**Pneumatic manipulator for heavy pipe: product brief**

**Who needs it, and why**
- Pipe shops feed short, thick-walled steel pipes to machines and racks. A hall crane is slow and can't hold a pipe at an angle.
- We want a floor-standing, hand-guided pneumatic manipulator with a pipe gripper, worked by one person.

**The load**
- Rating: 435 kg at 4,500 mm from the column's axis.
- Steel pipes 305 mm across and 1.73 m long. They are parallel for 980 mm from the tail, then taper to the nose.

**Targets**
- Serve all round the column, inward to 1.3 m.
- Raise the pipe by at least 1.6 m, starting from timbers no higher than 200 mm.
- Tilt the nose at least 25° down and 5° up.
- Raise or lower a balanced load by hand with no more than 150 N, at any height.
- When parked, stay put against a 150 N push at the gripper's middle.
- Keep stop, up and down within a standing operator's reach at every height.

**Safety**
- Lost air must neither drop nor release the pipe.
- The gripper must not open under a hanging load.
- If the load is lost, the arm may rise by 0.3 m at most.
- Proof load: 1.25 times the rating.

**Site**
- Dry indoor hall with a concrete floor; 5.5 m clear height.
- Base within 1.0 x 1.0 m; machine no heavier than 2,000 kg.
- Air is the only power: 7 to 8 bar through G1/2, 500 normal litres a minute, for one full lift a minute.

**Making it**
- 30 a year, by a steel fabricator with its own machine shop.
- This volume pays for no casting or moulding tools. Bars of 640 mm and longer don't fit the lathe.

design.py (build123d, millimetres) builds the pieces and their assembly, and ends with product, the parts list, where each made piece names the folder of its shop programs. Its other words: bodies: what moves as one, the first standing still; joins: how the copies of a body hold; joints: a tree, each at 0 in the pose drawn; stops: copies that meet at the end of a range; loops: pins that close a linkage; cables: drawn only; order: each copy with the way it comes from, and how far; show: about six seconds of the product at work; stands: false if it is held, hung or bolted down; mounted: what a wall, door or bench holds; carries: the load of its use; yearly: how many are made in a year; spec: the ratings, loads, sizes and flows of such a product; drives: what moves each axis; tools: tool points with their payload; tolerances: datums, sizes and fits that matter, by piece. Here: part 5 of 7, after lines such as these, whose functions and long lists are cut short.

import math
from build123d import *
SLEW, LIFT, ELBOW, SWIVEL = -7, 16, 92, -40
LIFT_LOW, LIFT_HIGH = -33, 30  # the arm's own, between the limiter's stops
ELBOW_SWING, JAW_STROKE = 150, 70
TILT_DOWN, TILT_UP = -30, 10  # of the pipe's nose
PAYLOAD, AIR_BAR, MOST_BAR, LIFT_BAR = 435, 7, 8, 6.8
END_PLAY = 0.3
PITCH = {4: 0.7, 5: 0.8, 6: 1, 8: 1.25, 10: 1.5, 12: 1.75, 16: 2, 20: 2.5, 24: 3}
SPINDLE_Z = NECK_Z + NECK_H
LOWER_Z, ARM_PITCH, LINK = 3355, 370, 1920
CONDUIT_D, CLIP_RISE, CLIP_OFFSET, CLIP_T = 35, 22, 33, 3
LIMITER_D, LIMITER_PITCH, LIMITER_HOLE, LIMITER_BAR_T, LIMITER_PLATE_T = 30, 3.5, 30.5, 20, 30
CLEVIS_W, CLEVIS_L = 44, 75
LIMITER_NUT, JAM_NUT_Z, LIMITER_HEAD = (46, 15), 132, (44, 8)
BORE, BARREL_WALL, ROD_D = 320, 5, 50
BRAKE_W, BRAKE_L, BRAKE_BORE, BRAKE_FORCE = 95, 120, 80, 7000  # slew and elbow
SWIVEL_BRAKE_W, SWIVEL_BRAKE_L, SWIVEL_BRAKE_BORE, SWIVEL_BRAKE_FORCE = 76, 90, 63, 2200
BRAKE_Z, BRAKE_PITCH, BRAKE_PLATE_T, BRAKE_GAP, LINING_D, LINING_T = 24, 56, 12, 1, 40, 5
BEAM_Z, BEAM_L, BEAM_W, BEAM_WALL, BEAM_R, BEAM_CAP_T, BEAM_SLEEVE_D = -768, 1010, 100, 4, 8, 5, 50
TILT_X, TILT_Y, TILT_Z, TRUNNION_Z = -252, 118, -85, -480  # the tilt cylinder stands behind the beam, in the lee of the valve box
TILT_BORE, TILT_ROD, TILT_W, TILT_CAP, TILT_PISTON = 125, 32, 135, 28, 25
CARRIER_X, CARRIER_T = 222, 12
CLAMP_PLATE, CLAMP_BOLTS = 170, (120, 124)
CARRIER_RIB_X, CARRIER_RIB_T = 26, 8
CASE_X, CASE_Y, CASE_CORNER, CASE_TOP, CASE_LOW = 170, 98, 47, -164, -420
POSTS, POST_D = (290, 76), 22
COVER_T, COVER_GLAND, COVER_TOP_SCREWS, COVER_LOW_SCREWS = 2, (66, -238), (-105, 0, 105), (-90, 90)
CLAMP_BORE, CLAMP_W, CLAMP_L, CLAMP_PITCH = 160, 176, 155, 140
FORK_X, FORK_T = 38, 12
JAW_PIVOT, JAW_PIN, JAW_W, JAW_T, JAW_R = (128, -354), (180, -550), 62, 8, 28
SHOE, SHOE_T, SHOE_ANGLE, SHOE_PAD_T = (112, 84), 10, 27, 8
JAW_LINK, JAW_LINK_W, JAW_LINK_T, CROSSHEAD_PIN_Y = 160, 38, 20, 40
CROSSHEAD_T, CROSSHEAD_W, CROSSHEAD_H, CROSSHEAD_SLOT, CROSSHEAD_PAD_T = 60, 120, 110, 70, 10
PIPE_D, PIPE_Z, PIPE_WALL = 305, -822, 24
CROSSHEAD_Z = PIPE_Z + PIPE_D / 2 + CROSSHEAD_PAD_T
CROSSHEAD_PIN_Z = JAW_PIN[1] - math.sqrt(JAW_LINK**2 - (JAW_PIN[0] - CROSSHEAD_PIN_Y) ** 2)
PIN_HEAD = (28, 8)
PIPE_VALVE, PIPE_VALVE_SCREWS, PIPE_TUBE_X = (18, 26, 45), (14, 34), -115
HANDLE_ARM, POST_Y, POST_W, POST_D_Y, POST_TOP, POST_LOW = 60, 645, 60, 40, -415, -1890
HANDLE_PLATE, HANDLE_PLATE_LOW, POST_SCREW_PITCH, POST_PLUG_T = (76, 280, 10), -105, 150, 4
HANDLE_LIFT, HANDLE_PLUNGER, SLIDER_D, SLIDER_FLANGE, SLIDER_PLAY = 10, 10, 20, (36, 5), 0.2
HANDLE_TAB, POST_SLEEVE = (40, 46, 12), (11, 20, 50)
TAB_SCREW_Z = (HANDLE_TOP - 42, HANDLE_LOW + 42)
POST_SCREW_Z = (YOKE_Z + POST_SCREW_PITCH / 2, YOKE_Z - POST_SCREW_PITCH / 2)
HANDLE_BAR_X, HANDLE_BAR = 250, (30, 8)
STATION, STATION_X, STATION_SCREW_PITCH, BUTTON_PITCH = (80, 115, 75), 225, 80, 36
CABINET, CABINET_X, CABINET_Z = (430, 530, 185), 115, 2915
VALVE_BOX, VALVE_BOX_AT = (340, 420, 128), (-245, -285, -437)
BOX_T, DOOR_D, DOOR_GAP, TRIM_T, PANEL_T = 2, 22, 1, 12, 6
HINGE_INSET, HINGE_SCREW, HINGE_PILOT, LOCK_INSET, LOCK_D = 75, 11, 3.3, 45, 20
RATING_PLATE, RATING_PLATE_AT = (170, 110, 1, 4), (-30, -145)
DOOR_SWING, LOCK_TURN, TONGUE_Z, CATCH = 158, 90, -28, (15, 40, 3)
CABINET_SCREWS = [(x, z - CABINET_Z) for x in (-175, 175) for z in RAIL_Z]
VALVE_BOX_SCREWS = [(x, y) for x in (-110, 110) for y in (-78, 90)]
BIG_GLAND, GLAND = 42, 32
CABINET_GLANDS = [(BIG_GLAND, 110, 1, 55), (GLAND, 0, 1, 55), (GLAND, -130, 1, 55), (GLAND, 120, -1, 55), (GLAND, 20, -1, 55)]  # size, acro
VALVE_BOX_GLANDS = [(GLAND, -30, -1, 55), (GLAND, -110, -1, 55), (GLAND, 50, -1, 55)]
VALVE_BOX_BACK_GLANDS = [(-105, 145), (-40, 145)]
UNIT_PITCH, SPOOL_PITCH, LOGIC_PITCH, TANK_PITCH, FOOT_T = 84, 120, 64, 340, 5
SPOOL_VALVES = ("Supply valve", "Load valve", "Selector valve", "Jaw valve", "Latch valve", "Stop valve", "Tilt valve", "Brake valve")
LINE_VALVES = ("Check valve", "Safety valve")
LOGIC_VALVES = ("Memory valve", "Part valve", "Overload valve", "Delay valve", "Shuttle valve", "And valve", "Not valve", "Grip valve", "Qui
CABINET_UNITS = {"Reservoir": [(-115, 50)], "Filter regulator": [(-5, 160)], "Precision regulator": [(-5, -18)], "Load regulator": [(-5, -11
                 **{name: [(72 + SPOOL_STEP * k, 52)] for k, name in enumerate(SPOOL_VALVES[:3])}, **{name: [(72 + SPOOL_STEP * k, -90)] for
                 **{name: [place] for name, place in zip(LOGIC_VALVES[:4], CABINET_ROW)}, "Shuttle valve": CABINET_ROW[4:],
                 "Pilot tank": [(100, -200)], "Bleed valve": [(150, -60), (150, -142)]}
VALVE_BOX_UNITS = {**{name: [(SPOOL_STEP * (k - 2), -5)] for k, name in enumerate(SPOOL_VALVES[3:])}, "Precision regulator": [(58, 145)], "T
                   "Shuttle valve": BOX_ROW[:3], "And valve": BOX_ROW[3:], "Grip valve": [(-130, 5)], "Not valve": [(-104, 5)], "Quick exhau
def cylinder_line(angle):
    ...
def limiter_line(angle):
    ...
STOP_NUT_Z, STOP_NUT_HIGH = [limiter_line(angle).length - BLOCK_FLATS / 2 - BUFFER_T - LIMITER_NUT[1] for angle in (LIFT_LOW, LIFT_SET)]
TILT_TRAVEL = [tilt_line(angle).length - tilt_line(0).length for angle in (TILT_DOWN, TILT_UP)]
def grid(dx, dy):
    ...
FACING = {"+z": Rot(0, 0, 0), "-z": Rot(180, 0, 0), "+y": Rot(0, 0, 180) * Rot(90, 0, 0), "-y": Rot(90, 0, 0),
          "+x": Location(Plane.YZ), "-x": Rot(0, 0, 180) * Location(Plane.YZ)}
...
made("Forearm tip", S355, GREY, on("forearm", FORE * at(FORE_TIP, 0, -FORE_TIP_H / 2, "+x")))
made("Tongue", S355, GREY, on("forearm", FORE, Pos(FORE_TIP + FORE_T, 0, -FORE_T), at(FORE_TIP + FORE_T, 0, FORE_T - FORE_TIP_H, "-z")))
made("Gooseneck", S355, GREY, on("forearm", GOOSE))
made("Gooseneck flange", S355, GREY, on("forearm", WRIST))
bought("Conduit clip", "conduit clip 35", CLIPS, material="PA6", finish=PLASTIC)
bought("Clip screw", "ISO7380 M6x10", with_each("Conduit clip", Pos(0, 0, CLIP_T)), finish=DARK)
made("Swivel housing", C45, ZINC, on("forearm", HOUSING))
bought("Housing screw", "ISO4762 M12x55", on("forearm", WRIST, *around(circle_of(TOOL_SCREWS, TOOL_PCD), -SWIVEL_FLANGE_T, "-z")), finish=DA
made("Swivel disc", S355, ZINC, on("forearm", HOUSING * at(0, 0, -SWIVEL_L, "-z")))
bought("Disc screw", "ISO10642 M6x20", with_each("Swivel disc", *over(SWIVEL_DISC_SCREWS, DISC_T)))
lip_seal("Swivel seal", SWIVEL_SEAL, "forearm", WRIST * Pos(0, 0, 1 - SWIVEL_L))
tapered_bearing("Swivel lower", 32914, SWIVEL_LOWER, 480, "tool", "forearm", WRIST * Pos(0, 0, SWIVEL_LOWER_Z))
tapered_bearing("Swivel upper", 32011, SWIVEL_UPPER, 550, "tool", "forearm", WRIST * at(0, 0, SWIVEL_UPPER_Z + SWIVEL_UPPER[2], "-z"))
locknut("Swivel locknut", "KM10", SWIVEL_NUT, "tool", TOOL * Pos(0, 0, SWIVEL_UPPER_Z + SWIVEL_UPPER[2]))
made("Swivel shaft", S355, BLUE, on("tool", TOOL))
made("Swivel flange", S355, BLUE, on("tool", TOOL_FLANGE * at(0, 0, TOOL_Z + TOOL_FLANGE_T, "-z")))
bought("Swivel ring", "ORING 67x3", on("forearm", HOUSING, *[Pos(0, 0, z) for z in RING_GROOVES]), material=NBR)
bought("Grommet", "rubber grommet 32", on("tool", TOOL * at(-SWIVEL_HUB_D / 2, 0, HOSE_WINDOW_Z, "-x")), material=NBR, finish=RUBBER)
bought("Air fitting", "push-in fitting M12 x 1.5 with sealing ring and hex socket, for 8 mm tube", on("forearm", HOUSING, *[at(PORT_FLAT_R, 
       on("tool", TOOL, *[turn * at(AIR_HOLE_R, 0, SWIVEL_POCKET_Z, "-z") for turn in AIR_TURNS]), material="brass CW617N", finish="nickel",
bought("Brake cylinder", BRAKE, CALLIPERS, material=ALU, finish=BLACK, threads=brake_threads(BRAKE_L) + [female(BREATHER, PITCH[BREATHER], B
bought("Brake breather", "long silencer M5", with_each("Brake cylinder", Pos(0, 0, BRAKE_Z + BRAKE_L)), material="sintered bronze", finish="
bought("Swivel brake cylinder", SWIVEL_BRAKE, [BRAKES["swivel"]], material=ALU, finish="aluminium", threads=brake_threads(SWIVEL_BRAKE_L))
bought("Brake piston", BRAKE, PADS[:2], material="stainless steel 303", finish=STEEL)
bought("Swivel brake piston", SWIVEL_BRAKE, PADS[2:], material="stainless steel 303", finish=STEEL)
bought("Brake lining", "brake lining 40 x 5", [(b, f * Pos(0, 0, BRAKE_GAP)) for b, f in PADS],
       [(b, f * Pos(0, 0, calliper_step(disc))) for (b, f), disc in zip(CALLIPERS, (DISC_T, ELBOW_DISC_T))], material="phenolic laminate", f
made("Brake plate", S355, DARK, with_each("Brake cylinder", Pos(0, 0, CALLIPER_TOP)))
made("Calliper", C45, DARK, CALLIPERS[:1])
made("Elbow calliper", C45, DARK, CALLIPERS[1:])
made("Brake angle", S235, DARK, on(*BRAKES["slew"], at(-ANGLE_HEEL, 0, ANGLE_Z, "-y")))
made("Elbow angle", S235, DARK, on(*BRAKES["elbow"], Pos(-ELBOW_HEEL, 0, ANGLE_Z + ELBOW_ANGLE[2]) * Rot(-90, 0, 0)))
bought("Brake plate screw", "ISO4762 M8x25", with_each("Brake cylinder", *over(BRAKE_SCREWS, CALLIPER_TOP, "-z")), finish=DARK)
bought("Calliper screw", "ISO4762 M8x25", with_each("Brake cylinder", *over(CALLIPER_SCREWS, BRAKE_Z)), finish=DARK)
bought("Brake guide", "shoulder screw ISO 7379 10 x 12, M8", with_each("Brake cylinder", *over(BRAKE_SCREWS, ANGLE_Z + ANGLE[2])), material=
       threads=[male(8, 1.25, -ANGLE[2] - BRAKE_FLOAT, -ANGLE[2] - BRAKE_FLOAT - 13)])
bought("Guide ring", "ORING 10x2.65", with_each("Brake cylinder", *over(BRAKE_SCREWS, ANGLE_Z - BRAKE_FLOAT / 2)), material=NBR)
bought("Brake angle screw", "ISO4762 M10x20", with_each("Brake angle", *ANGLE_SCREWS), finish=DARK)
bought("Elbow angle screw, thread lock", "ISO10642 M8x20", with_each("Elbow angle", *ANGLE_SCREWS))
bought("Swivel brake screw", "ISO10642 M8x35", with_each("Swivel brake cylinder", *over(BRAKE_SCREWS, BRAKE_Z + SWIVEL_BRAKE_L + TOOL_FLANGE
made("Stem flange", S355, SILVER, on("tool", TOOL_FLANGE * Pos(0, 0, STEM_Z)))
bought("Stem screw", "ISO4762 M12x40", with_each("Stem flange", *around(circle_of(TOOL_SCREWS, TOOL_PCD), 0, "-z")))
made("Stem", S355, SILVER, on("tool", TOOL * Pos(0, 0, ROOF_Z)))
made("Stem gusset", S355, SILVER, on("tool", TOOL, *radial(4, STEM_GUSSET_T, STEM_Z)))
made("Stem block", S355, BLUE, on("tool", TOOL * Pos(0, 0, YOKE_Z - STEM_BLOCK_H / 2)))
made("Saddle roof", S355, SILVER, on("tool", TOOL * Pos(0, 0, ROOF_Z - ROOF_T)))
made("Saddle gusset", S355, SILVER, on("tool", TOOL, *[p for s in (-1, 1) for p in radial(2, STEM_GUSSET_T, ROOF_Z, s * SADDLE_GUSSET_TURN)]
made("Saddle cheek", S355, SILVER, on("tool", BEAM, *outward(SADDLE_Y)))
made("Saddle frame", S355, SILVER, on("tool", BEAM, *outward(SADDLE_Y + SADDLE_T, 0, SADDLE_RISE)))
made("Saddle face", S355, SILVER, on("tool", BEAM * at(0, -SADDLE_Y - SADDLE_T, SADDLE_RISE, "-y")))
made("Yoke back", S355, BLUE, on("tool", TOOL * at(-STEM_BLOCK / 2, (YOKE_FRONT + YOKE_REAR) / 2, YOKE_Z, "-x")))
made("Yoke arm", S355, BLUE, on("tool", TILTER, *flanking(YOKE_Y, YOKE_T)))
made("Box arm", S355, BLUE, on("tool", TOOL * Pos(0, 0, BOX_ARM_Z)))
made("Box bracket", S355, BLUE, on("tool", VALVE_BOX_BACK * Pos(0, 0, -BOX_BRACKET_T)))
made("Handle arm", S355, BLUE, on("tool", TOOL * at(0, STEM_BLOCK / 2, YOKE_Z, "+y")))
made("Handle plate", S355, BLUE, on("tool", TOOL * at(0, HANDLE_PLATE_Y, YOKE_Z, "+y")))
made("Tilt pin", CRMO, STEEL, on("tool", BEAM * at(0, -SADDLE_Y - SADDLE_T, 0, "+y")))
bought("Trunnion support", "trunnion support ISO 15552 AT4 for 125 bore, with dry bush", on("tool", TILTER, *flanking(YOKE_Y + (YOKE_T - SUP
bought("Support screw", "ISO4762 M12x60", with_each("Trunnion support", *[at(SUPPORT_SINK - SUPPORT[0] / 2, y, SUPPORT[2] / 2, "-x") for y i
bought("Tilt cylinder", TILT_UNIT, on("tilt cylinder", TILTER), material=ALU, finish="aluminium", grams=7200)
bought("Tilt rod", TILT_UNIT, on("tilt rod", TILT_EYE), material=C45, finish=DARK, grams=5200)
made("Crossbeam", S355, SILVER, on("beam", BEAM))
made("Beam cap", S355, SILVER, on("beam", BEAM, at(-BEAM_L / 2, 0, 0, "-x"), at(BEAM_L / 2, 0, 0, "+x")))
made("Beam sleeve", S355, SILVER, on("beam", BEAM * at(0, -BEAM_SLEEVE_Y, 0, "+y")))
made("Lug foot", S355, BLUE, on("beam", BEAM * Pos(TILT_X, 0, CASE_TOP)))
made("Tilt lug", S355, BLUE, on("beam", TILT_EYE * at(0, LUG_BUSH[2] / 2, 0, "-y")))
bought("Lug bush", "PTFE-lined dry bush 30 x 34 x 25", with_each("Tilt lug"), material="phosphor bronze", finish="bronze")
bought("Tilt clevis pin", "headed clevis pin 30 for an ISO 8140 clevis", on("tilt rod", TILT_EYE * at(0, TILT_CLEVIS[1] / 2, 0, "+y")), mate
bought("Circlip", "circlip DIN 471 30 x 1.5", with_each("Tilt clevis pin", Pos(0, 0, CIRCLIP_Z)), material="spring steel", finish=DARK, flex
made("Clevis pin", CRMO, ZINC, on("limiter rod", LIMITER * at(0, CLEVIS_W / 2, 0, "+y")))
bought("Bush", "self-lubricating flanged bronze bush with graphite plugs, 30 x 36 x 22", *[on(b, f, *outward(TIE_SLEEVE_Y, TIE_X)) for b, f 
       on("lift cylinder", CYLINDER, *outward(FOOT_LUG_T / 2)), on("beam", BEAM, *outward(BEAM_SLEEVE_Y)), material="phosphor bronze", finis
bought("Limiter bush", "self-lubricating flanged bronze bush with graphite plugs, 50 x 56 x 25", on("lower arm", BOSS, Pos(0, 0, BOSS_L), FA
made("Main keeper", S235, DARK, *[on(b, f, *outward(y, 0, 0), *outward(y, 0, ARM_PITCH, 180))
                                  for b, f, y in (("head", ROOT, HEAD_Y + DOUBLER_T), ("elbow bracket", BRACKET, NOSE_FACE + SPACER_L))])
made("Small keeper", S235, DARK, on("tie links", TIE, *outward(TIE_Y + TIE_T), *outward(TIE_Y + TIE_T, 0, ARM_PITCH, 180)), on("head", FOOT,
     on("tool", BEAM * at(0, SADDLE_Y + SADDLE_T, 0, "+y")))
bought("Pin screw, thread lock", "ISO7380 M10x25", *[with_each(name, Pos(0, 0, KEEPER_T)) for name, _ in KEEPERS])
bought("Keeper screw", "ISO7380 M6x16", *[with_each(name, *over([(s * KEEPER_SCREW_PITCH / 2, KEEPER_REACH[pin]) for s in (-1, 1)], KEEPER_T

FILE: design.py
# ---- jaw carriers
def carried(*places):
    return [spot for frame in CARRIERS for spot in on("beam", frame, *places)]


made("Clamp plate", S355, BLUE, carried(Pos(0, 0, BEAM_W / 2)))
made("Carrier head", S355, BLUE, carried(Pos(0, 0, -BEAM_W / 2 - CARRIER_T)), folder="clamp_plate")
bought("Clamp bolt", "ISO4017 M12x140", carried(*over(grid(*CLAMP_BOLTS), BEAM_W / 2 + CARRIER_T)), finish=DARK)
bought("Clamp nut", "ISO4032 M12", carried(*around(grid(*CLAMP_BOLTS), -BEAM_W / 2 - CARRIER_T, "-z")))
made("Carrier web", S355, BLUE, carried(at(0, CARRIER_T / 2, CASE_TOP + WEB_H / 2, "-y")))
made("Carrier rib", S355, BLUE, carried(*[Rot(0, 0, a) * at(x, CLAMP_PLATE / 4, CASE_TOP + WEB_H / 2, "+x") for a in (0, 180) for x in (CARRIER_RIB_X, -CARRIER_RIB_X - CARRIER_RIB_T)]))
made("Case top", S355, BLUE, carried(Pos(0, 0, CASE_TOP - CARRIER_T)))
made("Case bottom", S355, BLUE, carried(Pos(0, 0, CASE_LOW)))
made("Jaw fork", S355, BLUE, carried(at(FORK_X, 0, 0, "+x"), at(-FORK_X, 0, 0, "-x")))
made("Case post", C45, ZINC, carried(*over(grid(*POSTS), CASE_LOW + CARRIER_T)))
bought("Post low nut", "ISO4032 M12", carried(*over(grid(*POSTS), CASE_LOW, "-z")))
bought("Post top nut", "ISO4032 M12", carried(*over(grid(*POSTS), CASE_TOP)))
CLAMP_UNIT = "compact pneumatic cylinder, 160 bore x 80, with spring-applied one-way rod lock of 10 kN and pilot check valve with hand release, 7 bar"
bought("Clamp cylinder", CLAMP_UNIT, carried(Pos(0, 0, CASE_LOW + CARRIER_T)), material=ALU, finish="aluminium", grams=8600, threads=[female(12, 1.75, 0, 22, x, y) for x, y in grid(CLAMP_PITCH, CLAMP_PITCH)])
bought("Clamp cylinder screw", "ISO4762 M12x30", carried(*over(grid(CLAMP_PITCH, CLAMP_PITCH), CASE_LOW, "-z")), finish=DARK)
made("Crosshead", ALU, BLACK, *[on(f"{side} crosshead", f * Pos(0, 0, CROSSHEAD_Z)) for side, f in zip(SIDES, CARRIERS)])
bought("Clamp rod", CLAMP_UNIT, with_each("Crosshead", Pos(0, 0, CROSSHEAD_H)), material=C45, finish="chrome", grams=3700, threads=[male(20, 2.5, 0, -34)])
made("Crosshead pad", NBR, YELLOW, with_each("Crosshead", FACING["-z"]))
PLUNGER_VALVE = "plunger valve 3/2, normally open, 12 stroke, M5 ports"
# Its plunger stands 8 below the crosshead's pad until a pipe pushes it in
bought("Pipe valve", PLUNGER_VALVE, with_each("Crosshead", at(-CROSSHEAD_T / 2, 0, 0, "-x")), material=ALU, finish=BLACK)
bought("Pipe valve screw", "ISO4762 M5x30", with_each("Pipe valve", *PLUNGER_SCREWS), finish=DARK)
made("Left cover", DC01, BEIGE, on("beam", BEAM * Pos(-CARRIER_X, 0, CASE_LOW)))
made("Right cover", DC01, BEIGE, on("beam", BEAM * Pos(CARRIER_X, 0, CASE_LOW)))
made("Rear cover", DC01, BEIGE, on("beam", BEAM, *[Pos(s * CARRIER_X, 0, CASE_LOW) * Rot(0, 0, 180) for s in (-1, 1)]))
bought("Cover screw", "ISO7380 M5x10", carried(*[p for x in COVER_TOP_SCREWS for p in outward(CASE_Y + COVER_T, x, CASE_TOP - CARRIER_T / 2)],
                                               *[p for x in COVER_LOW_SCREWS for p in outward(CASE_Y + COVER_T, x, CASE_LOW + CARRIER_T / 2)]))


# ---- jaws
def jawed(*places, part="jaw"):
    return [spot for name, frame in JAWS.items() for spot in on(f"{name} {part}", frame, *places)]


def pinned(body, point, x):
    """A pin for each jaw, with its head toward the beam's nearer end."""
    return [(body(name), CARRIERS[k // 2] * at(-x, (1 - 2 * (k % 2)) * point[0], point[1], "-x")) for k, name in enumerate(JAWS)]


LINK_RISE = math.degrees(math.asin((JAW_PIN[1] - CROSSHEAD_PIN_Z) / JAW_LINK))
PAD_FACE = Pos(0, 0, PIPE_Z) * Rot(-90 - SHOE_ANGLE, 0, 0) * Pos(0, 0, PIPE_D / 2)
made("Jaw side", S355, SILVER, jawed(at(JAW_W / 2 - JAW_T, 0, 0, "+x"), at(-JAW_W / 2, 0, 0, "+x")))
made("Jaw back", S355, SILVER, jawed(at(-JAW_W / 2, 0, 0, "+x")))
made("Jaw sleeve", S355, SILVER, jawed(at(-JAW_SLEEVE_X, *JAW_PIVOT, "+x")))
made("Jaw shoe", S355, SILVER, jawed(PAD_FACE * Pos(0, 0, SHOE_PAD_T)))
made("Jaw pad", NBR, YELLOW, jawed(PAD_FACE))
bought("Jaw bush", "oil-filled flanged bronze bush 20 x 24 x 14", jawed(at(JAW_SLEEVE_X, *JAW_PIVOT, "+x"), at(-JAW_SLEEVE_X, *JAW_PIVOT, "-x")), material="sintered bronze", finish="bronze")
made("Jaw link", S355, DARK, jawed(at(-JAW_LINK_T / 2, CROSSHEAD_PIN_Y, CROSSHEAD_PIN_Z, "+x") * Rot(0, 0, LINK_RISE), part="link"))
bought("Link bush", "PTFE-lined dry bush 20 x 23 x 20", with_each("Jaw link", Pos(0, 0, 0), Pos(JAW_LINK, 0, 0)), material="phosphor bronze", finish="bronze")
made("Jaw pivot pin", CRMO, DARK, pinned(lambda name: "beam", JAW_PIVOT, FORK_X + FORK_T))
made("Jaw link pin", CRMO, DARK, pinned(lambda name: f"{name} jaw", JAW_PIN, JAW_W / 2))
made("Crosshead pin", CRMO, ZINC, pinned(lambda name: f"{name.split()[0]} crosshead", (CROSSHEAD_PIN_Y, CROSSHEAD_PIN_Z), CROSSHEAD_T / 2))
bought("Pin ring", "eye bolt M8", with_each("Jaw pivot pin", Pos(0, 0, PIN_HEAD[1]) * Rot(0, 0, 90)), with_each("Jaw link pin", Pos(0, 0, PIN_HEAD[1]) * Rot(0, 0, 90)),
       material=C45, finish=DARK, threads=[male(8, 1.25, 0, -13)])
GRIPS = {"Jaw pivot pin": 2 * (FORK_X + FORK_T), "Jaw link pin": JAW_W, "Crosshead pin": CROSSHEAD_T, "Clevis pin": CLEVIS_W}
bought("Pin washer", "ISO7089 M16", *[with_each(name, at(0, 0, -grip, "-z")) for name, grip in GRIPS.items()], finish=DARK)
bought("Pin nut", "ISO7040 M16", with_each("Pin washer", Pos(0, 0, WASHER[16][2])), finish=DARK)
bought("Pipe", "steel pipe 305 x 24 with swaged nose", on("beam", BEAM * at(0, 0, PIPE_Z, "+x")), material=S355, finish="#7a4526 paint", prop=True)

# ---- handle
made("Handle post", S235, SILVER, on("handle", TOOL * Pos(0, POST_Y + POST_D_Y / 2, POST_LOW)))
bought("Post plug", "tube plug 60 x 40", with_each("Handle post", Pos(0, 0, POST_TOP - POST_LOW), FACING["-z"]), material="PA6", finish=PLASTIC)
made("Post sleeve", S235, SILVER, on("handle", TOOL, *[at(0, POST_Y, z, "+y") for z in POST_SCREW_Z + TAB_SCREW_Z]))
bought("Post screw", "ISO4762 M10x80", on("handle", TOOL, *[at(0, POST_Y + POST_SLEEVE[2], z, "+y") for z in POST_SCREW_Z]))
made("Handle slider", "phosphor bronze", "bronze", on("handle", TOOL, *[at(0, POST_Y, z, "-y") for z in POST_SCREW_Z]))
bought("Slider nut", "ISO7040 M10", with_each("Handle slider", Pos(0, 0, SLIDER_L + SLIDER_FLANGE[1])))
# Free, its plunger stands 1 above the post's plug; it has switched when the handle has risen by 3
bought("Handle valve", PLUNGER_VALVE, with_each("Handle plate", Pos(0, HANDLE_VALVE_Y, HANDLE_PLATE[2])), material=ALU, finish=BLACK)
bought("Handle valve screw", "ISO4762 M5x25", with_each("Handle valve", *PLUNGER_SCREWS), finish=DARK)
made("Handle bow", S235, BLUE, on("handle", HANDLE, Rot(0, 0, 0), Rot(0, 0, 180)))
made("Handle bar", S235, BLUE, on("handle", HANDLE, *[Pos(s * HANDLE_BAR_X, 0, -HANDLE_BAR[1] / 2) for s in (-1, 1)]))
made("Handle tab", S355, BLUE, on("handle", TOOL, *[at(0, POST_Y + POST_SLEEVE[2], z, "+y") * Rot(0, 0, turn) for z, turn in zip(TAB_SCREW_Z, (0, 180))]))
bought("Handle screw", "ISO4762 M10x60", on("handle", TOOL, *[at(0, POST_Y, z, "-y") for z in TAB_SCREW_Z]))
bought("Control station", "die-cast control case for three 22 mm buttons", [("handle", f) for f in STATIONS], material="aluminium A380", finish=BLUE,
       threads=[female(6, 1, 0, -14, x, y) for x, y in STATION_SCREWS] + [female(22, 1, 0, -14, x, y) for x, y in BUTTONS])
bought("Station screw", "ISO4762 M6x20", with_each("Control station", *over(STATION_SCREWS, HANDLE_BAR[1])))
BUTTON_PLACES = with_each("Control station", *over(BUTTONS, 0))
STOP_PLACES, KNOB_PLACE = (0, 9, 14), 8
bought("Stop button", "latching stop button with 3/2 air valve that vents when pressed, 22 mm", [BUTTON_PLACES[k] for k in STOP_PLACES], material="PA6", finish="#c8201a plastic", threads=[male(22, 1, 0, -14)])
bought("Jaw knob", "two-position selector knob with two 3/2 air valves, 22 mm", [BUTTON_PLACES[KNOB_PLACE]], material="PA6", finish=PLASTIC, threads=[male(22, 1, 0, -14)])
bought("Push button", "push button with 3/2 air valve, 22 mm", [p for k, p in enumerate(BUTTON_PLACES) if k not in (*STOP_PLACES, KNOB_PLACE)], material="PA6", finish="#1d7a3a plastic",
       threads=[male(22, 1, 0, -14)])

# ---- cabinet and valve box
BOX_NAMES = ("Cabinet", "Valve box")
DOORS = [(f"{title.lower()} door", frame, size) for title, (_, frame, size) in zip(BOX_NAMES, BOXES)]
for title, (body, frame, size), (door, _, _) in zip(BOX_NAMES, BOXES, DOORS):
    made(title, DC01, BEIGE, on(body, frame))
    made(f"{title} panel", ALU, "aluminium", on(body, frame * Pos(0, 0, BOX_T)))
    made(f"{title} door", DC01, BEIGE, on(door, frame * Pos(0, 0, size[2] + DOOR_GAP + DOOR_D) * Rot(0, 180, 0)))
    made(f"{title} trim", "PVC", "#3a3634 plastic", on(door, frame, *[Pos(-size[0] / 2, s * (size[1] - TRIM_T) / 2, size[2] + DOOR_GAP + DOOR_D / 2) * Rot(0, 90, 0) for s in (-1, 1)]))
made("Rating plate", "aluminium 5052-H32", "aluminium", on("cabinet door", CABINET_BACK * Pos(*RATING_PLATE_AT, CABINET[2] + DOOR_GAP + DOOR_D)))
made("Door catch", S235, BEIGE, *[on(b, f * Pos(BOX_T + (CATCH[0] - size[0]) / 2, 0, size[2] + DOOR_GAP + DOOR_D + TONGUE_Z + END_PLAY)) for b, f, size in BOXES])
bought("Panel screw", "ISO4762 M8x20", with_each("Cabinet panel", *over(CABINET_SCREWS, PANEL_T)), with_each("Valve box panel", *over(VALVE_BOX_SCREWS, PANEL_T)))
HINGE, LOCK = "cabinet hinge 44", "quarter-turn lock M20 with wing knob and detents"
for title, boxes in (("Door hinge", BOXES), ("Hinge leaf", DOORS)):
    bought(title, HINGE, *[on(b, f, *[at(size[0] / 2, y, size[2] + DOOR_GAP / 2, "+x") for y in hinge_heights(size)]) for b, f, size in boxes], material="zinc", finish=BEIGE)
bought("Hinge screw", "TAPPING 4.2x9.5", with_each("Door hinge", Pos(0, -HINGE_SCREW, 3)), with_each("Hinge leaf", Pos(0, HINGE_SCREW, 3)))
bought("Door lock", LOCK, *[on(b, f * Pos(LOCK_INSET - size[0] / 2, 0, size[2] + DOOR_GAP + DOOR_D)) for b, f, size in DOORS], material="zinc", finish="chrome", threads=[male(LOCK_D, 1.5, 0, -20)])
bought("Lock knob", LOCK, [(f"{title.lower()} lock", f) for title, (_, f) in zip(BOX_NAMES, spots("Door lock"))], material="zinc", finish="chrome",
       threads=[female(5, PITCH[5], TONGUE_Z - 3, TONGUE_Z + 7)])
bought("Lock tongue", "cam for a quarter-turn lock, 8 square", with_each("Lock knob"), material=S235, finish=ZINC)
bought("Tongue screw, thread lock", "ISO7380 M5x8", with_each("Lock knob", at(0, 0, TONGUE_Z - 3, "-z")))
bought("Lock nut", "panel nut M20 x 1.5", with_each("Door lock", at(0, 0, -BOX_T, "-z")), material="brass C360", finish="nickel", threads=[female(LOCK_D, 1.5, 0, 6)])
GLANDS = ([(d, ("head", CABINET_BACK * p)) for d, p in gland_places(CABINET, CABINET_GLANDS)]
          + [(d, ("tool", VALVE_BOX_BACK * p)) for d, p in gland_places(VALVE_BOX, VALVE_BOX_GLANDS, VALVE_BOX_BACK_GLANDS)])
bought("Main gland", "elbow conduit gland M42 x 1.5", [(b, f * Rot(0, 0, 125)) for d, (b, f) in GLANDS if d == BIG_GLAND], material="PA6", finish=PLASTIC, threads=[male(BIG_GLAND, 1.5, 0, -10)])
bought("Main gland nut", "gland nut M42 x 1.5", with_each("Main gland", at(0, 0, -BOX_T, "-z")), material="PA6", finish=PLASTIC, threads=[female(BIG_GLAND, 1.5, 0, 6)])
GLAND_SPOTS = [spot for d, spot in GLANDS if d == GLAND]
bought("Guard gland", "metal gland M32 x 1.5 with kink guard", GLAND_SPOTS[:1], material="brass CW617N", finish="nickel", threads=[male(GLAND, 1.5, 0, -10)])
bought("Gland", "conduit gland M32 x 1.5", GLAND_SPOTS[1:], material="PA6", finish=PLASTIC, threads=[male(GLAND, 1.5, 0, -10)])
bought("Elbow gland", "elbow conduit gland M32 x 1.5", on("beam", BEAM, *[at(s * (CARRIER_X - COVER_GLAND[0]), -CASE_Y - COVER_T, COVER_GLAND[1], "-y") for s in (-1, 1)]),
       material="PA6", finish=PLASTIC, threads=[male(GLAND, 1.5, 0, -10)])
bought("Gland nut", "gland nut M32 x 1.5", *[with_each(name, at(0, 0, -BOX_T, "-z")) for name in ("Guard gland", "Gland")], with_each("Elbow gland", at(0, 0, -COVER_T, "-z")),
       material="PA6", finish=PLASTIC, threads=[female(GLAND, 1.5, 0, 6)])
PANELS = [("head", CABINET_BACK * Pos(0, 0, BOX_T + PANEL_T), CABINET_UNITS), ("tool", VALVE_BOX_BACK * Pos(0, 0, BOX_T + PANEL_T), VALVE_BOX_UNITS)]
VALVES = {"Reservoir": ("air reservoir 2 l, 16 bar", 1500, BLUE), "Filter regulator": ("filter regulator G1/2, 40 micron, 3,500 l/min, with gauge", 750, "aluminium"),
          "Check valve": ("check valve G1/2", 200, "nickel"), "Precision regulator": ("precision regulator G1/4, 0.1 to 8 bar", 350, "aluminium"),
          "Piloted regulator": ("piloted relieving regulator G1/2, 4,000 l/min, with gauge", 800, "aluminium"), "Pilot tank": ("air volume 0.1 l, 10 bar", 200, "aluminium"),
          "Load regulator": ("pressure regulator G3/8, lockable, set to 6.8 bar", 350, "aluminium"),
          "Safety valve": ("excess-flow valve G1/2, shuts over 2,000 l/min, resets itself", 200, "nickel"),
          "Latch valve": ("5/2 valve G1/8 with two air pilots and detents", 280, "aluminium"),
          "Supply valve": ("pressure-sequence 5/2 valve G1/4, spring return, set to 6 bar", 320, "aluminium"),
          "Load valve": ("5/3 valve G3/8 with two air pilots, centre shut, with throttles", 400, "aluminium"),
          "Selector valve": ("air-piloted 5/2 valve G3/8, 2,300 l/min, spring return", 380, "aluminium"),
          **{name: ("air-piloted 5/2 valve G1/4, spring return", 300, "aluminium") for name in ("Stop valve", "Brake valve")},
          **{name: ("5/3 valve G1/4 with two air pilots, centre exhausted, with throttles", 330, "aluminium") for name in ("Jaw valve", "Tilt valve")},
          "Memory valve": ("air-piloted 2/2 poppet valve M5, open without pilot, with a 0.3 mm orifice", 60, BLACK), "Part valve": ("air-piloted 3/2 changeover poppet valve M5", 70, BLACK),
          "Delay valve": ("off-delay 3/2 valve M5, open without pilot, set to 4 s", 120, BLACK), "Overload valve": ("adjustable pressure-sensing 3/2 valve M5, open under its setting", 80, BLACK),
          "Bleed valve": ("hand bleed valve M5 with gauge and silencer", 90, "nickel"), "Quick exhaust valve": ("quick-exhaust valve G1/8 with silencer", 70, "aluminium"),
          "Not valve": ("air-piloted 3/2 valve M5, open without pilot", 60, BLACK), "Shuttle valve": ("shuttle valve M5", 50, BLACK), "And valve": ("two-pressure valve M5", 50, BLACK),
          "Grip valve": ("adjustable pressure-sensing 3/2 valve M5, open over its setting", 80, BLACK), "Two hand block": ("two-hand control block G1/8", 450, BLACK)}
for title, (what, grams, finish) in VALVES.items():
    bought(title, what, *[on(b, f, *over(units[title], 0)) for b, f, units in PANELS if title in units], material=ALU, finish=finish, grams=grams)
bought("Valve screw", "ISO4762 M5x10", *[on(b, f, *over([s for name, places in units.items() for x, y in places for s in unit_screws(name, x, y)], FOOT_T)) for b, f, units in PANELS])


# ================================================================ joins
def point(frame, x=0, y=0, z=0):
    return list((frame * Pos(x, y, z)).position)


def way(frame, side):
    """One of a frame's own directions, such as "-y"."""
    return [round(v, 7) for v in (frame * FACING[side] * Pos(0, 0, 1)).position - frame.position]

def joined(how, name, *others):
    """Each copy of a piece, to the nearest copy of each other piece on its body."""
    found = []
    for copy in every(name) or [name]:
        body, frame = COPIES[copy]
        for other in others:
            mates = [c for c in every(other) or [other] if COPIES[c][0] == body]
            if mates:
                found.append([copy, min(mates, key=lambda c: (COPIES[c][1].position - frame.position).length), how])
    return found


ARM_TUBES = ("Lower arm", "Upper arm")
# MAG fillets, 7 mm in the throat on the head, the elbow bracket and the handle arm's root; TIG on the handle and the boxes
WELDS = [
    ("Column", "Base plate", "Column flange"), ("Base gusset", "Base plate", "Column"), ("Column rib", "Column", "Column flange"), ("Hand collar", "Column"),
    ("Neck flange", "Neck"), ("Disc ring", "Neck"), ("Neck rib", "Neck", "Neck flange"),
    ("Table", "Head hub"), ("Table bar", "Table"), ("Head rib", "Head hub", "Table"), ("Foot arm", "Head hub"), ("Brake seat", "Head hub"), ("Slew chock", "Head hub"),
    ("Cabinet rail", "Head rib-3", "Head rib-4"), ("Cabinet shelf", "Cabinet rail", "Head rib-4"), ("Limiter bar", "Head rib-1", "Head rib-2"),
    ("Upright", "Table"), ("Table bar", "Upright-1", "Upright-2"), ("Upright-1", "Head rib-1", "Head rib-2"), ("Upright-2", "Head rib-3", "Head rib-4"),
    ("Head tie", "Upright-1", "Upright-2"), ("Adjuster block", "Upright"), ("Door catch", "Cabinet", "Valve box"),
    *[(name, *ARM_TUBES) for name in ("Arm cap", "Root sleeve", "Nose sleeve", "Tie sleeve")],
    ("Lower boss", "Lower arm", "Root sleeve"), ("Limiter plate", "Lower arm", "Limiter boss"),
    ("Lever cheek", "Upper arm"), ("Lever cheek", "Hump"), ("Hump", "Upper arm"), ("Upper boss", "Lever cheek", "Root sleeve"), ("Lever housing", "Lever cheek"),
    ("Cylinder foot", "Bottom plate"),
    ("Nose side", "Nose floor", "Nose deck", "Nose front"), ("Nose front", "Nose floor", "Nose deck", "Nose strip"), ("Nose bar", "Nose side", "Nose rib"), ("Nose brace", "Nose side"), ("Elbow hub", "Nose floor", "Nose deck"),
    ("Stop bridge", "Nose deck", "Elbow stop"), ("Stop finger", "Elbow cap"), ("Elbow chock", "Forearm tail"),
    ("Forearm side", "Forearm top", "Forearm bottom", "Forearm root", "Forearm tip"), ("Forearm root", "Forearm top", "Forearm bottom"),
    ("Forearm block", "Forearm sleeve", "Forearm root", "Forearm tail"),
    ("Forearm tip", "Forearm top", "Forearm bottom", "Gooseneck"), ("Tongue", "Forearm tip", "Gooseneck"), ("Gooseneck", "Forearm top", "Gooseneck flange"),
    ("Swivel flange", "Swivel shaft"),
    ("Stem", "Stem flange", "Stem block", "Saddle roof"), ("Stem gusset", "Stem", "Stem flange"), ("Saddle gusset", "Stem", "Saddle roof"),
    ("Saddle cheek", "Saddle roof"), ("Saddle frame", "Saddle cheek"), ("Yoke back", "Stem block"), ("Yoke arm", "Yoke back"),
    ("Box arm", "Yoke arm-2", "Box bracket"), ("Saddle face", "Saddle frame-2"),
    ("Handle arm", "Stem block", "Handle plate"), ("Post sleeve", "Handle post"),
    ("Handle bow-1", "Handle bow-2"), ("Handle tab-1", "Handle bow-1"), ("Handle tab-2", "Handle bow-2"), ("Handle bar", "Handle bow-1", "Handle bow-2"),
    ("Beam cap", "Crossbeam"), ("Beam sleeve", "Crossbeam"), ("Lug foot", "Case top-1", "Carrier web-1", "Tilt lug"),
    ("Carrier web", "Carrier head", "Case top"), ("Carrier rib", "Carrier web", "Carrier head", "Case top"), ("Jaw fork", "Case bottom"),
    ("Jaw side", "Jaw back", "Jaw sleeve", "Jaw shoe")]
PRESSED = [
    *[(f"{axis} {part}", hub) for axis, hub in (("Slew", "Head hub"), ("Elbow", "Elbow hub"), ("Swivel", "Swivel housing")) for part in ("seal", "lower cup", "upper cup")],
    *[(f"{axis} {part}", shaft) for axis, shaft in (("Slew", "Slew spindle"), ("Elbow", "Elbow spindle"), ("Swivel", "Swivel shaft")) for part in ("lower cone", "upper cone")],
    *[(ring, seat) for ring, seat in zip(every("Pivot outer ring"), ["Root sleeve"] * 2 + ["Nose sleeve"] * 2 + ["Root sleeve"] * 2 + ["Nose sleeve"] * 2 + ["Lever housing"] * 2)],
    *[(ring, "Lever pin") for ring in every("Pivot inner ring", 4, 5)],
    *[(bush, seat) for bush, seat in zip(every("Bush"), ["Tie sleeve"] * 4 + ["Cylinder foot"] * 2 + ["Beam sleeve"] * 2)],
    ("Jaw bush", "Jaw sleeve"), ("Rod seal", "Top plug"), ("Rod bush", "Top plug"), ("Rod wiper", "Top plug"), ("Elbow spindle", "Forearm sleeve"),
    ("Limiter bush", "Limiter boss"), ("Link bush", "Jaw link"), ("Lug bush", "Tilt lug"), ("Cap dowel", "Elbow spindle"), ("Post plug", "Handle post"), ("Grommet", "Swivel shaft"),
    ("Union bush", "Union body", "Union spacer")]
GLUED = [("Jaw pad", "Jaw shoe"), ("Crosshead pad", "Crosshead"), ("Cabinet trim", "Cabinet door"), ("Valve box trim", "Valve box door"), ("Rating plate", "Cabinet door"),
         ("Brake lining", "Brake piston", "Swivel brake piston", "Calliper", "Elbow calliper"), ("Limiter buffer", "Limiter block"), ("Stop pad", "Elbow stop"), ("Dust ring", "Elbow hub")]
JOINS = [join for how, rows in (("weld", WELDS), ("press", PRESSED), ("glue", GLUED)) for row in rows for join in joined(how, *row)]


# ================================================================ joints, loops, stops and drives
def hinge(name, base, body, frame, side, **more):
    return {"name": name, "type": "hinge", "on": base, "moves": body, "at": point(frame), "axis": way(frame, side), **more}


def slide(name, base, body, frame, side, low, high, **more):
    return {"name": name, "type": "slide", "on": base, "moves": body, "at": point(frame), "axis": way(frame, side), "range": [low, high], **more}


def nut(name, z, to):
    """On the limiter's rod; it is run up to raise the lowest height."""
    return {**hinge(name, "limiter rod", name, LIMITER * Pos(0, 0, z), "+z"), "type": "screw", "pitch": LIMITER_PITCH, "range": [0, 360 * (to - z) / LIMITER_PITCH]}


def loop(first, second, frame, side):
    return {"between": [first, second], "at": point(frame), "axis": way(frame, side)}


def travel(line):
    return sorted(line(angle).length - line(LIFT).length for angle in (LIFT_LOW, LIFT_HIGH))


LIFT_RANGE, ELBOW_RANGE = [-v for v in travel(cylinder_line)[::-1]], [-ELBOW_SWING - ELBOW, ELBOW_SWING - ELBOW]
JOINTS = [
    hinge("slew", "column", "head", HEAD * Pos(0, 0, SPINDLE_Z), "+z"),
    hinge("cylinder foot", "head", "lift cylinder", FOOT, "-y"),
    slide("lift", "lift cylinder", "piston", PISTON, "-z", *LIFT_RANGE),  # from LIFT_LOW to LIFT_HIGH; this long gripper's handle lands at -21, and its valve then cuts "down"
    hinge("upper arm pin", "head", "upper arm", UPPER, "-y"),
    hinge("lower arm pin", "head", "lower arm", LOWER, "-y"),
    hinge("nose pin", "upper arm", "elbow bracket", BRACKET * Pos(0, 0, ARM_PITCH), "-y"),
    hinge("tie pin", "upper arm", "tie links", TIE * Pos(0, 0, ARM_PITCH), "-y"),
    hinge("limiter pin", "head", "limiter rod", LIMITER_PIN, "-y"),
    slide("limiter stroke", "limiter rod", "limiter block", LIMITER * Pos(0, 0, limiter_line(LIFT).length), "+z", *travel(limiter_line)),
    nut("jam nut", JAM_NUT_Z, STOP_NUT_Z - LIMITER_NUT[1]), nut("stop nut", STOP_NUT_Z, STOP_NUT_HIGH),
    hinge("elbow", "elbow bracket", "forearm", ELBOW_AXIS, "+z", range=ELBOW_RANGE),
    hinge("swivel", "forearm", "tool", WRIST, "+z"),
    slide("handle lift", "tool", "handle", COPIES["Handle plate-1"][1], "+y", 0, HANDLE_LIFT, holds_by="load"),  # what it lands on lifts it, and its weight brings it back
    hinge("tilt", "tool", "beam", BEAM, "-y", range=[TILT_DOWN, TILT_UP]),
    hinge("trunnion", "tool", "tilt cylinder", TILTER, "-y"),
    slide("tilt stroke", "tilt cylinder", "tilt rod", TILT_EYE, "-z", *TILT_TRAVEL),
    *[slide(f"{side} clamp", "beam", f"{side} crosshead", f * Pos(0, 0, CROSSHEAD_Z), "+z", 0, JAW_STROKE) for side, f in zip(SIDES, CARRIERS)],
    *[hinge(f"{name} jaw pivot", "beam", f"{name} jaw", f * Pos(0, *JAW_PIVOT), "+x") for name, f in JAWS.items()],
    *[hinge(f"{name} link pin", f"{name.split()[0]} crosshead", f"{name} link", f * Pos(0, CROSSHEAD_PIN_Y, CROSSHEAD_PIN_Z), "+x") for name, f in JAWS.items()],
    *[slide(f"{axis} brake", body, f"{axis} brake pad", f * Pos(0, 0, BRAKE_Z), "-z", 0, BRAKE_GAP) for axis, (body, f) in BRAKES.items()]]
for k, (title, (body, frame, size)) in enumerate(zip(BOX_NAMES, BOXES), 1):
    door, lock = f"{title.lower()} door", f"{title.lower()} lock"
    JOINTS += [hinge(door, body, door, frame * Pos(size[0] / 2 + HINGE_RISE, 0, size[2] + DOOR_GAP / 2), "+y", range=[0, DOOR_SWING], after={lock: LOCK_TURN},
                     holds_by=[f"Lock tongue-{k}", f"Door catch-{k}"]),
               hinge(lock, door, lock, COPIES[f"Door lock-{k}"][1], "+z", range=[0, LOCK_TURN], holds_by=[f"Lock knob-{k}", f"Door lock-{k}"])]
LOOPS = [loop("elbow bracket", "lower arm", BRACKET, "-y"), loop("tie links", "lower arm", TIE, "-y"), loop("piston", "upper arm", LEVER, "-y"),
         loop("limiter block", "lower arm", BLOCK, "+z"), loop("tilt rod", "beam", TILT_EYE, "-y"),
         *[loop(f"{name} link", f"{name} jaw", f * Pos(0, *JAW_PIN), "+x") for name, f in JAWS.items()]]
STOPS = [{"joint": joint, "at": end, "between": pair} for joint, end, pair in [
    ("lift", LIFT_RANGE[0], ["Stop nut-1", "Limiter buffer-1"]), ("lift", LIFT_RANGE[1], ["Limiter head-1", "Limiter buffer-2"]),
    ("elbow", ELBOW_RANGE[0], ["Stop finger-1", "Stop pad-1"]), ("elbow", ELBOW_RANGE[1], ["Stop finger-1", "Stop pad-2"]),
    *[("tilt", end, ["Tilt rod-1", "Tilt cylinder-1"]) for end in (TILT_DOWN, TILT_UP)],
    *[("handle lift", end, ["Handle slider-1", "Handle plate-1"]) for end in (0, HANDLE_LIFT)],
    *[(f"{side} clamp", JAW_STROKE, [f"Clamp rod-{k}", f"Clamp cylinder-{k}"]) for k, side in enumerate(SIDES, 1)],
    *[(f"{side} clamp", 0, [f"Crosshead pad-{k}", "Pipe-1"]) for k, side in enumerate(SIDES, 1)],
    *[(f"{axis} brake", BRAKE_GAP, [f"Brake lining-{k}", f"{axis.title()} disc-1"]) for k, axis in enumerate(BRAKES, 1)]]]
BRAKE_UNITS = list(zip(BRAKES, every("Brake cylinder") + every("Swivel brake cylinder"), every("Brake piston") + every("Swivel brake piston")))
STOPS += [{"joint": f"{axis} brake", "at": 0, "between": [piston, cylinder]} for axis, cylinder, piston in BRAKE_UNITS]


def drive(joint, by, bore, rod, lever, speed, bar=AIR_BAR, most=MOST_BAR):
    """An air cylinder, rated at its working pressure; its peak is at the most that it can get. The seals' friction isn't taken off"""
    per_bar = math.pi / 40 * (bore**2 - rod**2) * lever
    return {"joint": joint, "by": by, "rated": round(bar * per_bar), "peak": round(most * per_bar), "speed": speed}


DRIVES = [drive("lift", ["Barrel-1", "Piston-1"], BORE, ROD_D, 1, 40, LIFT_BAR, LIFT_BAR),  # 0.2 m/s at the tool; the rated load hovers on 6.3 bar
          drive("tilt", ["Tilt cylinder-1", "Tilt rod-1"], TILT_BORE, TILT_ROD, -TILT_X / 1000, 15),  # it pulls the nose down, and pushes it up
          *[drive(f"{side} clamp", [f"Clamp cylinder-{k}", f"Clamp rod-{k}"], CLAMP_BORE, 0, 1, 50) for k, side in enumerate(SIDES, 1)],
          # Springs apply the brakes. At a friction of 0.4 they hold 950, 760 and 95 N m
          *[{"joint": f"{axis} brake", "by": unit, "rated": force, "peak": force, "speed": 20} for (axis, *unit), force in zip(BRAKE_UNITS, (BRAKE_FORCE, BRAKE_FORCE, SWIVEL_BRAKE_FORCE))]]


# ================================================================ order of assembly
def put(*items, pick=every):
    """Steps for pieces or copies, each from its own +z or the side named after it; "a & b" go in together."""
    steps = []
    for item in items:
        names, side = (item[:-3], item[-2:]) if item[-2:] in FACING else (item, "+z")
        ways = {}
        for unit in zip(*[[name] if name in COPIES else pick(name) for name in names.split(" & ")]):
            ways.setdefault((*way(COPIES[unit[0]][1], side), unit if len(unit) > 1 else ()), []).extend(unit)
        steps += [{"put": found, "from": list(key[:3]), "travel": 300} for key, found in ways.items()]
    return steps


def put_in_from_beside(name, lift):
    """Each copy comes in along its own x, and then goes on along its axis."""
    return [{"put": [c], "path": [[v * length for v in way(COPIES[c][1], side)] for side, length in (("+z", lift), ("+x", 300))]} for c in every(name)]


def group(name, frame, side, *steps, **more):
    return [{"group": name, "steps": [step for run in steps for step in run]}, {"put": [f"@{name}"], "from": way(frame, side), "travel": 1000, **more}]


def share(k, of):
    return lambda name: every(name, k, of)


def of(*bodies):
    return lambda name: [c for c in every(name) if COPIES[c][0] in bodies]


def nutted(*numbers):
    return put("Pin washer", "Pin nut", pick=lambda name: [f"{name}-{k}" for k in numbers])


def arm_steps(k, body):
    return (put(f"{body.capitalize()}-1", "Root sleeve", "Nose sleeve", "Tie sleeve", "Arm cap", pick=of(body)),
            put("Lower boss", "Limiter plate", "Limiter boss", "Lever cheek-1 -z", "Lever cheek-2", "Hump +y", "Upper boss", "Lever housing", pick=of(body)) if k else
            put("Lower boss", "Limiter plate", "Limiter boss"),
            put("Pivot outer ring & Pivot inner ring", pick=lambda name: every(name)[4 * k:4 * k + 4]), put("Bush", "Limiter bush", "Conduit clip", "Clip screw", pick=of(body)))


def brake_steps(k, axis, calliper, *more):
    mine = share(k, 2)
    return group(f"{axis} brake", BRAKES[axis][1], "+x", put(f"Brake cylinder-{k + 1} & Brake piston-{k + 1}", f"Brake lining-{k + 1} -z"),
                 put("Brake plate -z", "Brake plate screw", pick=mine), group(f"{axis} calliper", BRAKES[axis][1], "-z", put(calliper, f"Brake lining-{k + 4}")),
                 put("Calliper screw", *more, pick=mine))


def jaw_steps(k, name):
    mine = share(k, 4)
    return (group(f"{name} jaw", JAWS[name], "+y", put("Jaw back", f"Jaw side-{2 * k + 1} -x", f"Jaw side-{2 * k + 2} -x", "Jaw sleeve", "Jaw shoe -z", "Jaw pad -z", "Jaw bush", pick=mine))
            + put("Jaw pivot pin", "Jaw link pin", pick=mine) + put(f"Pin ring-{k + 1}", f"Pin ring-{k + 5}") + nutted(k + 1, k + 5))


def carrier_steps(k, side):
    mine, frame = share(k, 2), CARRIERS[k]
    return group(f"{side} carrier", frame, "-z",
                 put("Case bottom", "Jaw fork -y", "Clamp cylinder & Clamp rod", "Clamp cylinder screw", "Case post", "Post low nut", pick=mine),
                 group(f"{side} hanger", frame, "+z", put("Case top", "Carrier web +y", "Carrier rib +y", pick=mine),
                       put("Carrier head", pick=mine), put("Lug foot +y", "Tilt lug -z", "Lug bush -z") if side == "left" else []),
                 put("Post top nut", "Crosshead -z", "Crosshead pad", pick=mine),
                 *[group(f"{name} link", JAWS[name], "+y", put("Jaw link", "Link bush", pick=of(f"{name} link"))) for name in JAWS if name.startswith(side)],
                 put("Crosshead pin", "Pipe valve", "Pipe valve screw", pick=mine), nutted(2 * k + 9, 2 * k + 10),
                 group(f"{side} cover", BEAM, "-y", put(f"{side.title()} cover", f"Elbow gland-{k + 1}", every("Gland nut")[k - 2])),
                 put("Rear cover -y", "Cover screw", pick=mine), *[jaw_steps(j, name) for j, name in enumerate(JAWS) if name.startswith(side)])


def box_steps(k, title):
    body, frame, _ = BOXES[k]
    mine = of(body)
    door = of(DOORS[k][0], f"{title.lower()} lock")
    return (group(title.lower(), frame, "+z", put(title, "Door catch", "Main gland", "Main gland nut", "Guard gland", "Gland", "Gland nut", pick=mine),
                  group(f"{title.lower()} panel", frame, "+z", put(f"{title} panel", *VALVES, "Valve screw", pick=mine)))
            + put("Panel screw", pick=mine)
            + [{"group": DOORS[k][0], "steps": put(f"{title} door", f"{title} trim -x", "Rating plate", "Door lock & Lock knob", "Lock nut", "Lock tongue -z", "Tongue screw, thread lock", pick=door)},
               {"put": [f"@{DOORS[k][0]}"], "path": [[v * length for v in way(frame, side)] for side, length in (("+x", 20), ("+z", 300))]}]
            + put("Door hinge & Hinge leaf", pick=share(k, 2)) + put("Hinge screw", pick=of(body, DOORS[k][0])))


ORDER = [
    *put("Base plate", "Column", "Base gusset +x", "Column flange", "Column rib +x", "Hand collar", "Levelling screw", "Anchor"),
    *group("hand cover", HAND_HOLE_AT, "+z", put("Hand cover", "Air inlet", "Hose end-1")), *put("Hand cover screw"),
    *group("neck", FLOOR, "+z", put("Neck", "Neck flange -z", "Neck rib +x", "Disc ring")),
    *put("Flange bolt"), *put_in_from_beside("Flange washer", 40), *put_in_from_beside("Flange nut", 40),
    *put("Slew disc", "Slew disc screw, thread lock", "Slew spindle", "Spindle washer", "Spindle screw", "Slew spacer"),
    # A tapered bearing's cup is pressed into its hub, and its cone onto the spindle, each by its own ring; listed as one step
    *group("head", FLOOR, "+z", put("Head hub", "Table", "Table bar +y", "Head rib +x", "Foot arm -x", "Brake seat", "Slew chock +x", "Cabinet rail", "Cabinet shelf +x", "Limiter bar -z",
                                    "Upright", "Upright screw", "Head tie -z", "Adjuster block", "Grease nipple-1", "Slew lower cone & Slew lower cup -z", "Slew seal -z")),
    *put("Slew upper cone & Slew upper cup -z", "Slew locknut", "Head cap", "Head cap screw", "Union spacer", "Union screw"),
    *group("union", FLOOR, "+z", put("Union stem & Union body", "Union bush", "Hose end-2")),
    *brake_steps(0, "slew", "Calliper", "Guide ring", "Brake angle-1 +y", "Brake guide", "Brake breather"), *put("Brake angle screw"),
    *group("lower arm", LOWER, "+x", *arm_steps(0, "lower arm")), *put("Root pin-1"),
    *group("upper arm", UPPER, "+z", *arm_steps(1, "upper arm")), *put("Root pin-2"),
    *put("Pivot spacer", pick=of("head")), *put("Doubler", "Adjuster nut", "Adjuster screw, thread lock"),
    *group("elbow bracket", BRACKET, "+x", put("Nose floor", "Elbow hub", "Nose deck", "Nose front", "Nose strip", "Stop bridge +y", "Elbow stop", "Nose side-1 -z", "Nose side-2", "Nose bar",
                                               "Nose rib +y", "Nose brace +y", "Grease nipple-2", "Elbow lower cone & Elbow lower cup -z", "Elbow seal -z", "Elbow disc", "Elbow disc screw")),
    *put("Nose pin"), *put("Pivot spacer", pick=of("elbow bracket")), *put("Tie pin", "Tie link"),
    *group("lift cylinder", HEAD, "-x", put("Bottom plate", "Cylinder foot -y", "Bush", pick=of("lift cylinder")),
           group("bottom plug", CYLINDER, "+z", put("Bottom plug", "Plug ring-1 -z")), put("Barrel"),
           group("piston", CYLINDER, "+z", put("Piston", "Guide band -z", "Piston seal", "Piston ring", "Piston rod", "Piston washer", "Piston screw, thread lock")),
           group("top plug", CYLINDER, "+z", put("Top plug", "Plug ring-2 -z", "Rod seal -z", "Rod bush", "Rod wiper")),
           put("Top plate", "Tie rod", "Tie rod nut", "Dump valve", "Blocking valve", "Set down valve", "Silencer", "Rod eye")),
    *put("Foot pin", "Lever pin"), *put("Pivot outer ring & Pivot inner ring", pick=share(4, 5)), *put("Lever cap", "Lever cap screw", "Eye set screw"),
    *put("Main keeper", "Small keeper", "Pin screw, thread lock", "Keeper screw", pick=of("head", "tie links", "elbow bracket")),
    *group("limiter", HEAD, "+y", put("Limiter rod", "Stop nut -z", "Jam nut -z", "Limiter clevis -z"),
           group("limiter block", LIMITER, "+z", put("Limiter block", "Limiter buffer", "Block cover", "Block cover screw")),
           put("Limiter head -z", "Limiter bolt, thread lock"), turn={"at": point(BLOCK), "axis": way(HEAD, "-y"), "angle": 10}),
    *put("Block washer", "Block screw, thread lock", "Clevis pin-1"), *nutted(13),
    *group("forearm", FORE, "-z", put("Forearm bottom", "Forearm side +y"),
           group("gooseneck", FORE, "+x", put("Gooseneck", "Forearm tip -z", "Gooseneck flange -z")),
           put("Forearm top", "Forearm root", "Forearm block -x", "Forearm sleeve", "Forearm tail", "Elbow chock +x", "Tongue", "Elbow spindle -z", "Conduit clip", "Clip screw", pick=of("forearm"))),
    *put("Elbow upper cone & Elbow upper cup -z", "Elbow locknut", "Dust ring"),
    {"group": "elbow cap", "steps": put("Elbow cap", "Stop finger +y")}, {"put": ["@elbow cap"], "path": [[v * length for v in way(BRACKET, side)] for side, length in (("+x", 18), ("+z", 400))]},
    *put("Cap dowel", "Elbow cap screw", "Grease nipple-3", "Stop pad +y"),
    *put("Elbow angle +x", "Elbow angle screw, thread lock"), *put("Guide ring -z", pick=share(1, 2)), *brake_steps(1, "elbow", "Elbow calliper"), *put("Brake guide", "Brake breather", pick=share(1, 2)),
    *group("swivel", WRIST, "-z", put("Swivel housing", *every("Swivel ring")[::-1], "Swivel lower cup -z", "Swivel disc", "Disc screw"), put("Air fitting", pick=of("forearm")),
           # The cone is pressed onto the bare shaft, behind the seal; a split ring on the shaft's shoulder then pushes the seal into the housing
           group("swivel shaft", WRIST, "-z", put("Swivel shaft", "Swivel flange", "Air fitting", "Grommet", pick=of("tool")), put("Swivel seal", "Swivel lower cone")),
           put("Swivel upper cone & Swivel upper cup -z", "Swivel locknut")),
    *put_in_from_beside("Housing screw", 60),
    *group("swivel brake", BRAKES["swivel"][1], "+x", put("Swivel brake cylinder & Swivel brake piston", "Brake lining-3 -z")), *put("Swivel brake screw"),
    *group("stem", TOOL, "-z", put("Stem flange", "Stem -z", "Stem gusset +x", "Stem block -z", "Saddle roof -z", "Saddle gusset +x", "Saddle cheek", "Saddle frame", "Saddle face",
                                   "Yoke back", "Yoke arm -x", "Box arm -y", "Box bracket", "Handle arm", "Handle plate")),
    *put_in_from_beside("Stem screw", 45),
    *group("crossbeam", TOOL, "-z", put("Crossbeam", "Beam sleeve", "Beam cap", "Bush", pick=of("beam"))), *put("Tilt pin"),
    *group("left clamp plate", BEAM, "-x", put("Clamp plate-1"), put("Clamp bolt", pick=share(0, 2))), *put("Clamp plate-2", "Clamp bolt", pick=share(1, 2)),
    *[step for k, side in enumerate(SIDES) for step in carrier_steps(k, side)], *put_in_from_beside("Clamp nut", 25),
    *group("tilt cylinder", TOOL, "-x", put("Tilt cylinder & Tilt rod", "Trunnion support-1 -z", "Trunnion support-2")), *put("Support screw", "Tilt clevis pin", "Circlip -z"),
    *put("Small keeper", "Pin screw, thread lock", "Keeper screw", pick=of("tool")),
    *group("handle", TOOL, "+y", put("Handle post", "Post sleeve", "Post plug"),
           group("handle frame", TOOL, "+y", put("Handle bow-1", "Handle bar", "Handle bow-2 +y", "Handle tab", "Control station -z", "Station screw", "Stop button", "Jaw knob", "Push button")),
           put("Handle screw")),
    *put("Post screw", "Handle slider", "Slider nut", "Handle valve", "Handle valve screw"), *box_steps(0, "Cabinet"), *box_steps(1, "Valve box"), *put("Pipe")]


# ================================================================ hoses
def via(body, frame, x=0, y=0, z=0, side=None):
    return [body, point(frame, x, y, z)] + ([way(frame, side)] if side else [])


def mouth(copy, side, x=0, y=0, z=0):
    """A point of a fitting, and the way that the hose runs there."""
    return via(*COPIES[copy], x, y, z, side)


def hose(d, *through, finish=RUBBER):
    return {"d": d, "finish": finish, "through": list(through)}


NAMED_PORTS = {**dict.fromkeys(SPOOL_VALVES, SPOOL_PORTS), **dict.fromkeys(LINE_VALVES, LINE_PORTS), **dict.fromkeys(LOGIC_VALVES, LOGIC_PORTS),
               "Part valve": PART_PORTS, "Quick exhaust valve": EXHAUST_PORTS, "Bleed valve": BLEED_PORTS}


def port(copy, end, back=False):
    """A valve's port by its name, or a regulator's or tank's upper (1) or lower (-1) one; the filter's lie right and left."""
    name = copy.rpartition("-")[0]
    x, y = (0, NAMED_PORTS[name][end]) if name in NAMED_PORTS else (end * VALVE_PORTS[name], 20) if name == "Filter regulator" else (0, end * VALVE_PORTS[name])
    return mouth(copy, "-z" if back else "+z", x, y, VALVE_PORT_Z)


def entry(gland, back=False, x=0, y=0):
    """The inner end of a gland."""
    return mouth(gland, "+z" if back else "-z", x, y, -10)


def tube(d, box, start, end, high):
    """Inside a box: it arches over the valves, so high above the back."""
    body, frame, _ = BOXES[box]
    a, b = [(frame.inverse() * Pos(*p[1])).position for p in (start, end)]
    shoulder = (b - a).normalized() * 50
    tops = [a + shoulder, b - shoulder] if (b - a).length > 300 else [(a + b) / 2]
    return hose(d, start, *[via(body, frame, top.X, top.Y, high - 10 * (len(tops) - 1)) for top in tops], end, finish=BLUE_TUBE)


def on_tool(x, y, z, side=None):
    return via("tool", TOOL, x, y, z, side)


def through_clip(k):
    return mouth(f"Conduit clip-{k}", "+x", 0, CLIP_OFFSET, CLIP_RISE)


def clamp_tube(k, side, z, across):
    """From the cover's gland, over the cylinder, to one of its ports."""
    return hose(8, entry(f"Elbow gland-{k + 1}", x=across * side), via("beam", CARRIERS[k], COVER_GLAND[0] + 30, side * 40, COVER_GLAND[1] + across),
                via("beam", CARRIERS[k], 140 - across, across, COVER_GLAND[1] - 5 - max(0, CLAMP_L - z - 60)), mouth(f"Clamp cylinder-{k + 1}", "-x", CLAMP_W / 2 + 16, 0, z), finish=BLUE_TUBE)


def pipe_tube(k, side, n):
    """From the cover's gland, over the cylinder and through the case's floor, to the pipe valve; its loop follows the crosshead."""
    y = -PIPE_PORTS[n][0] / 2
    return hose(4, entry(f"Elbow gland-{k + 1}", x=y, y=7), via("beam", CARRIERS[k], 30, side * 40, COVER_GLAND[1] + 20 + y), via("beam", CARRIERS[k], PIPE_TUBE_X + 15, y, COVER_GLAND[1] + 10),
                via("beam", CARRIERS[k], PIPE_TUBE_X, y, CASE_LOW + 2 * CARRIER_T, "-z"), via("beam", CARRIERS[k], PIPE_TUBE_X, y, CASE_LOW - 10, "-z"),
                via("beam", CARRIERS[k], PIPE_TUBE_X + 15, 2 * y, CASE_LOW - 110), mouth(f"Pipe valve-{k + 1}", "-y", *PIPE_PORTS[n]))


def wire(d, box, *runs):
    """Tubes inside a box, each a little lower than the last; an end is a valve with its port, or a gland."""
    def end(place, back):
        return port(*place, back) if isinstance(place, tuple) else entry(place, back)
    return [tube(d, box, end(start, False), end(stop, True), BOXES[box][2][2] - 5 - d - 2 * k) for k, (start, stop) in enumerate(runs)]


def station(k, end, side):
    return mouth(f"Control station-{k}", side, 0, end * STATION[1] / 2, -45)
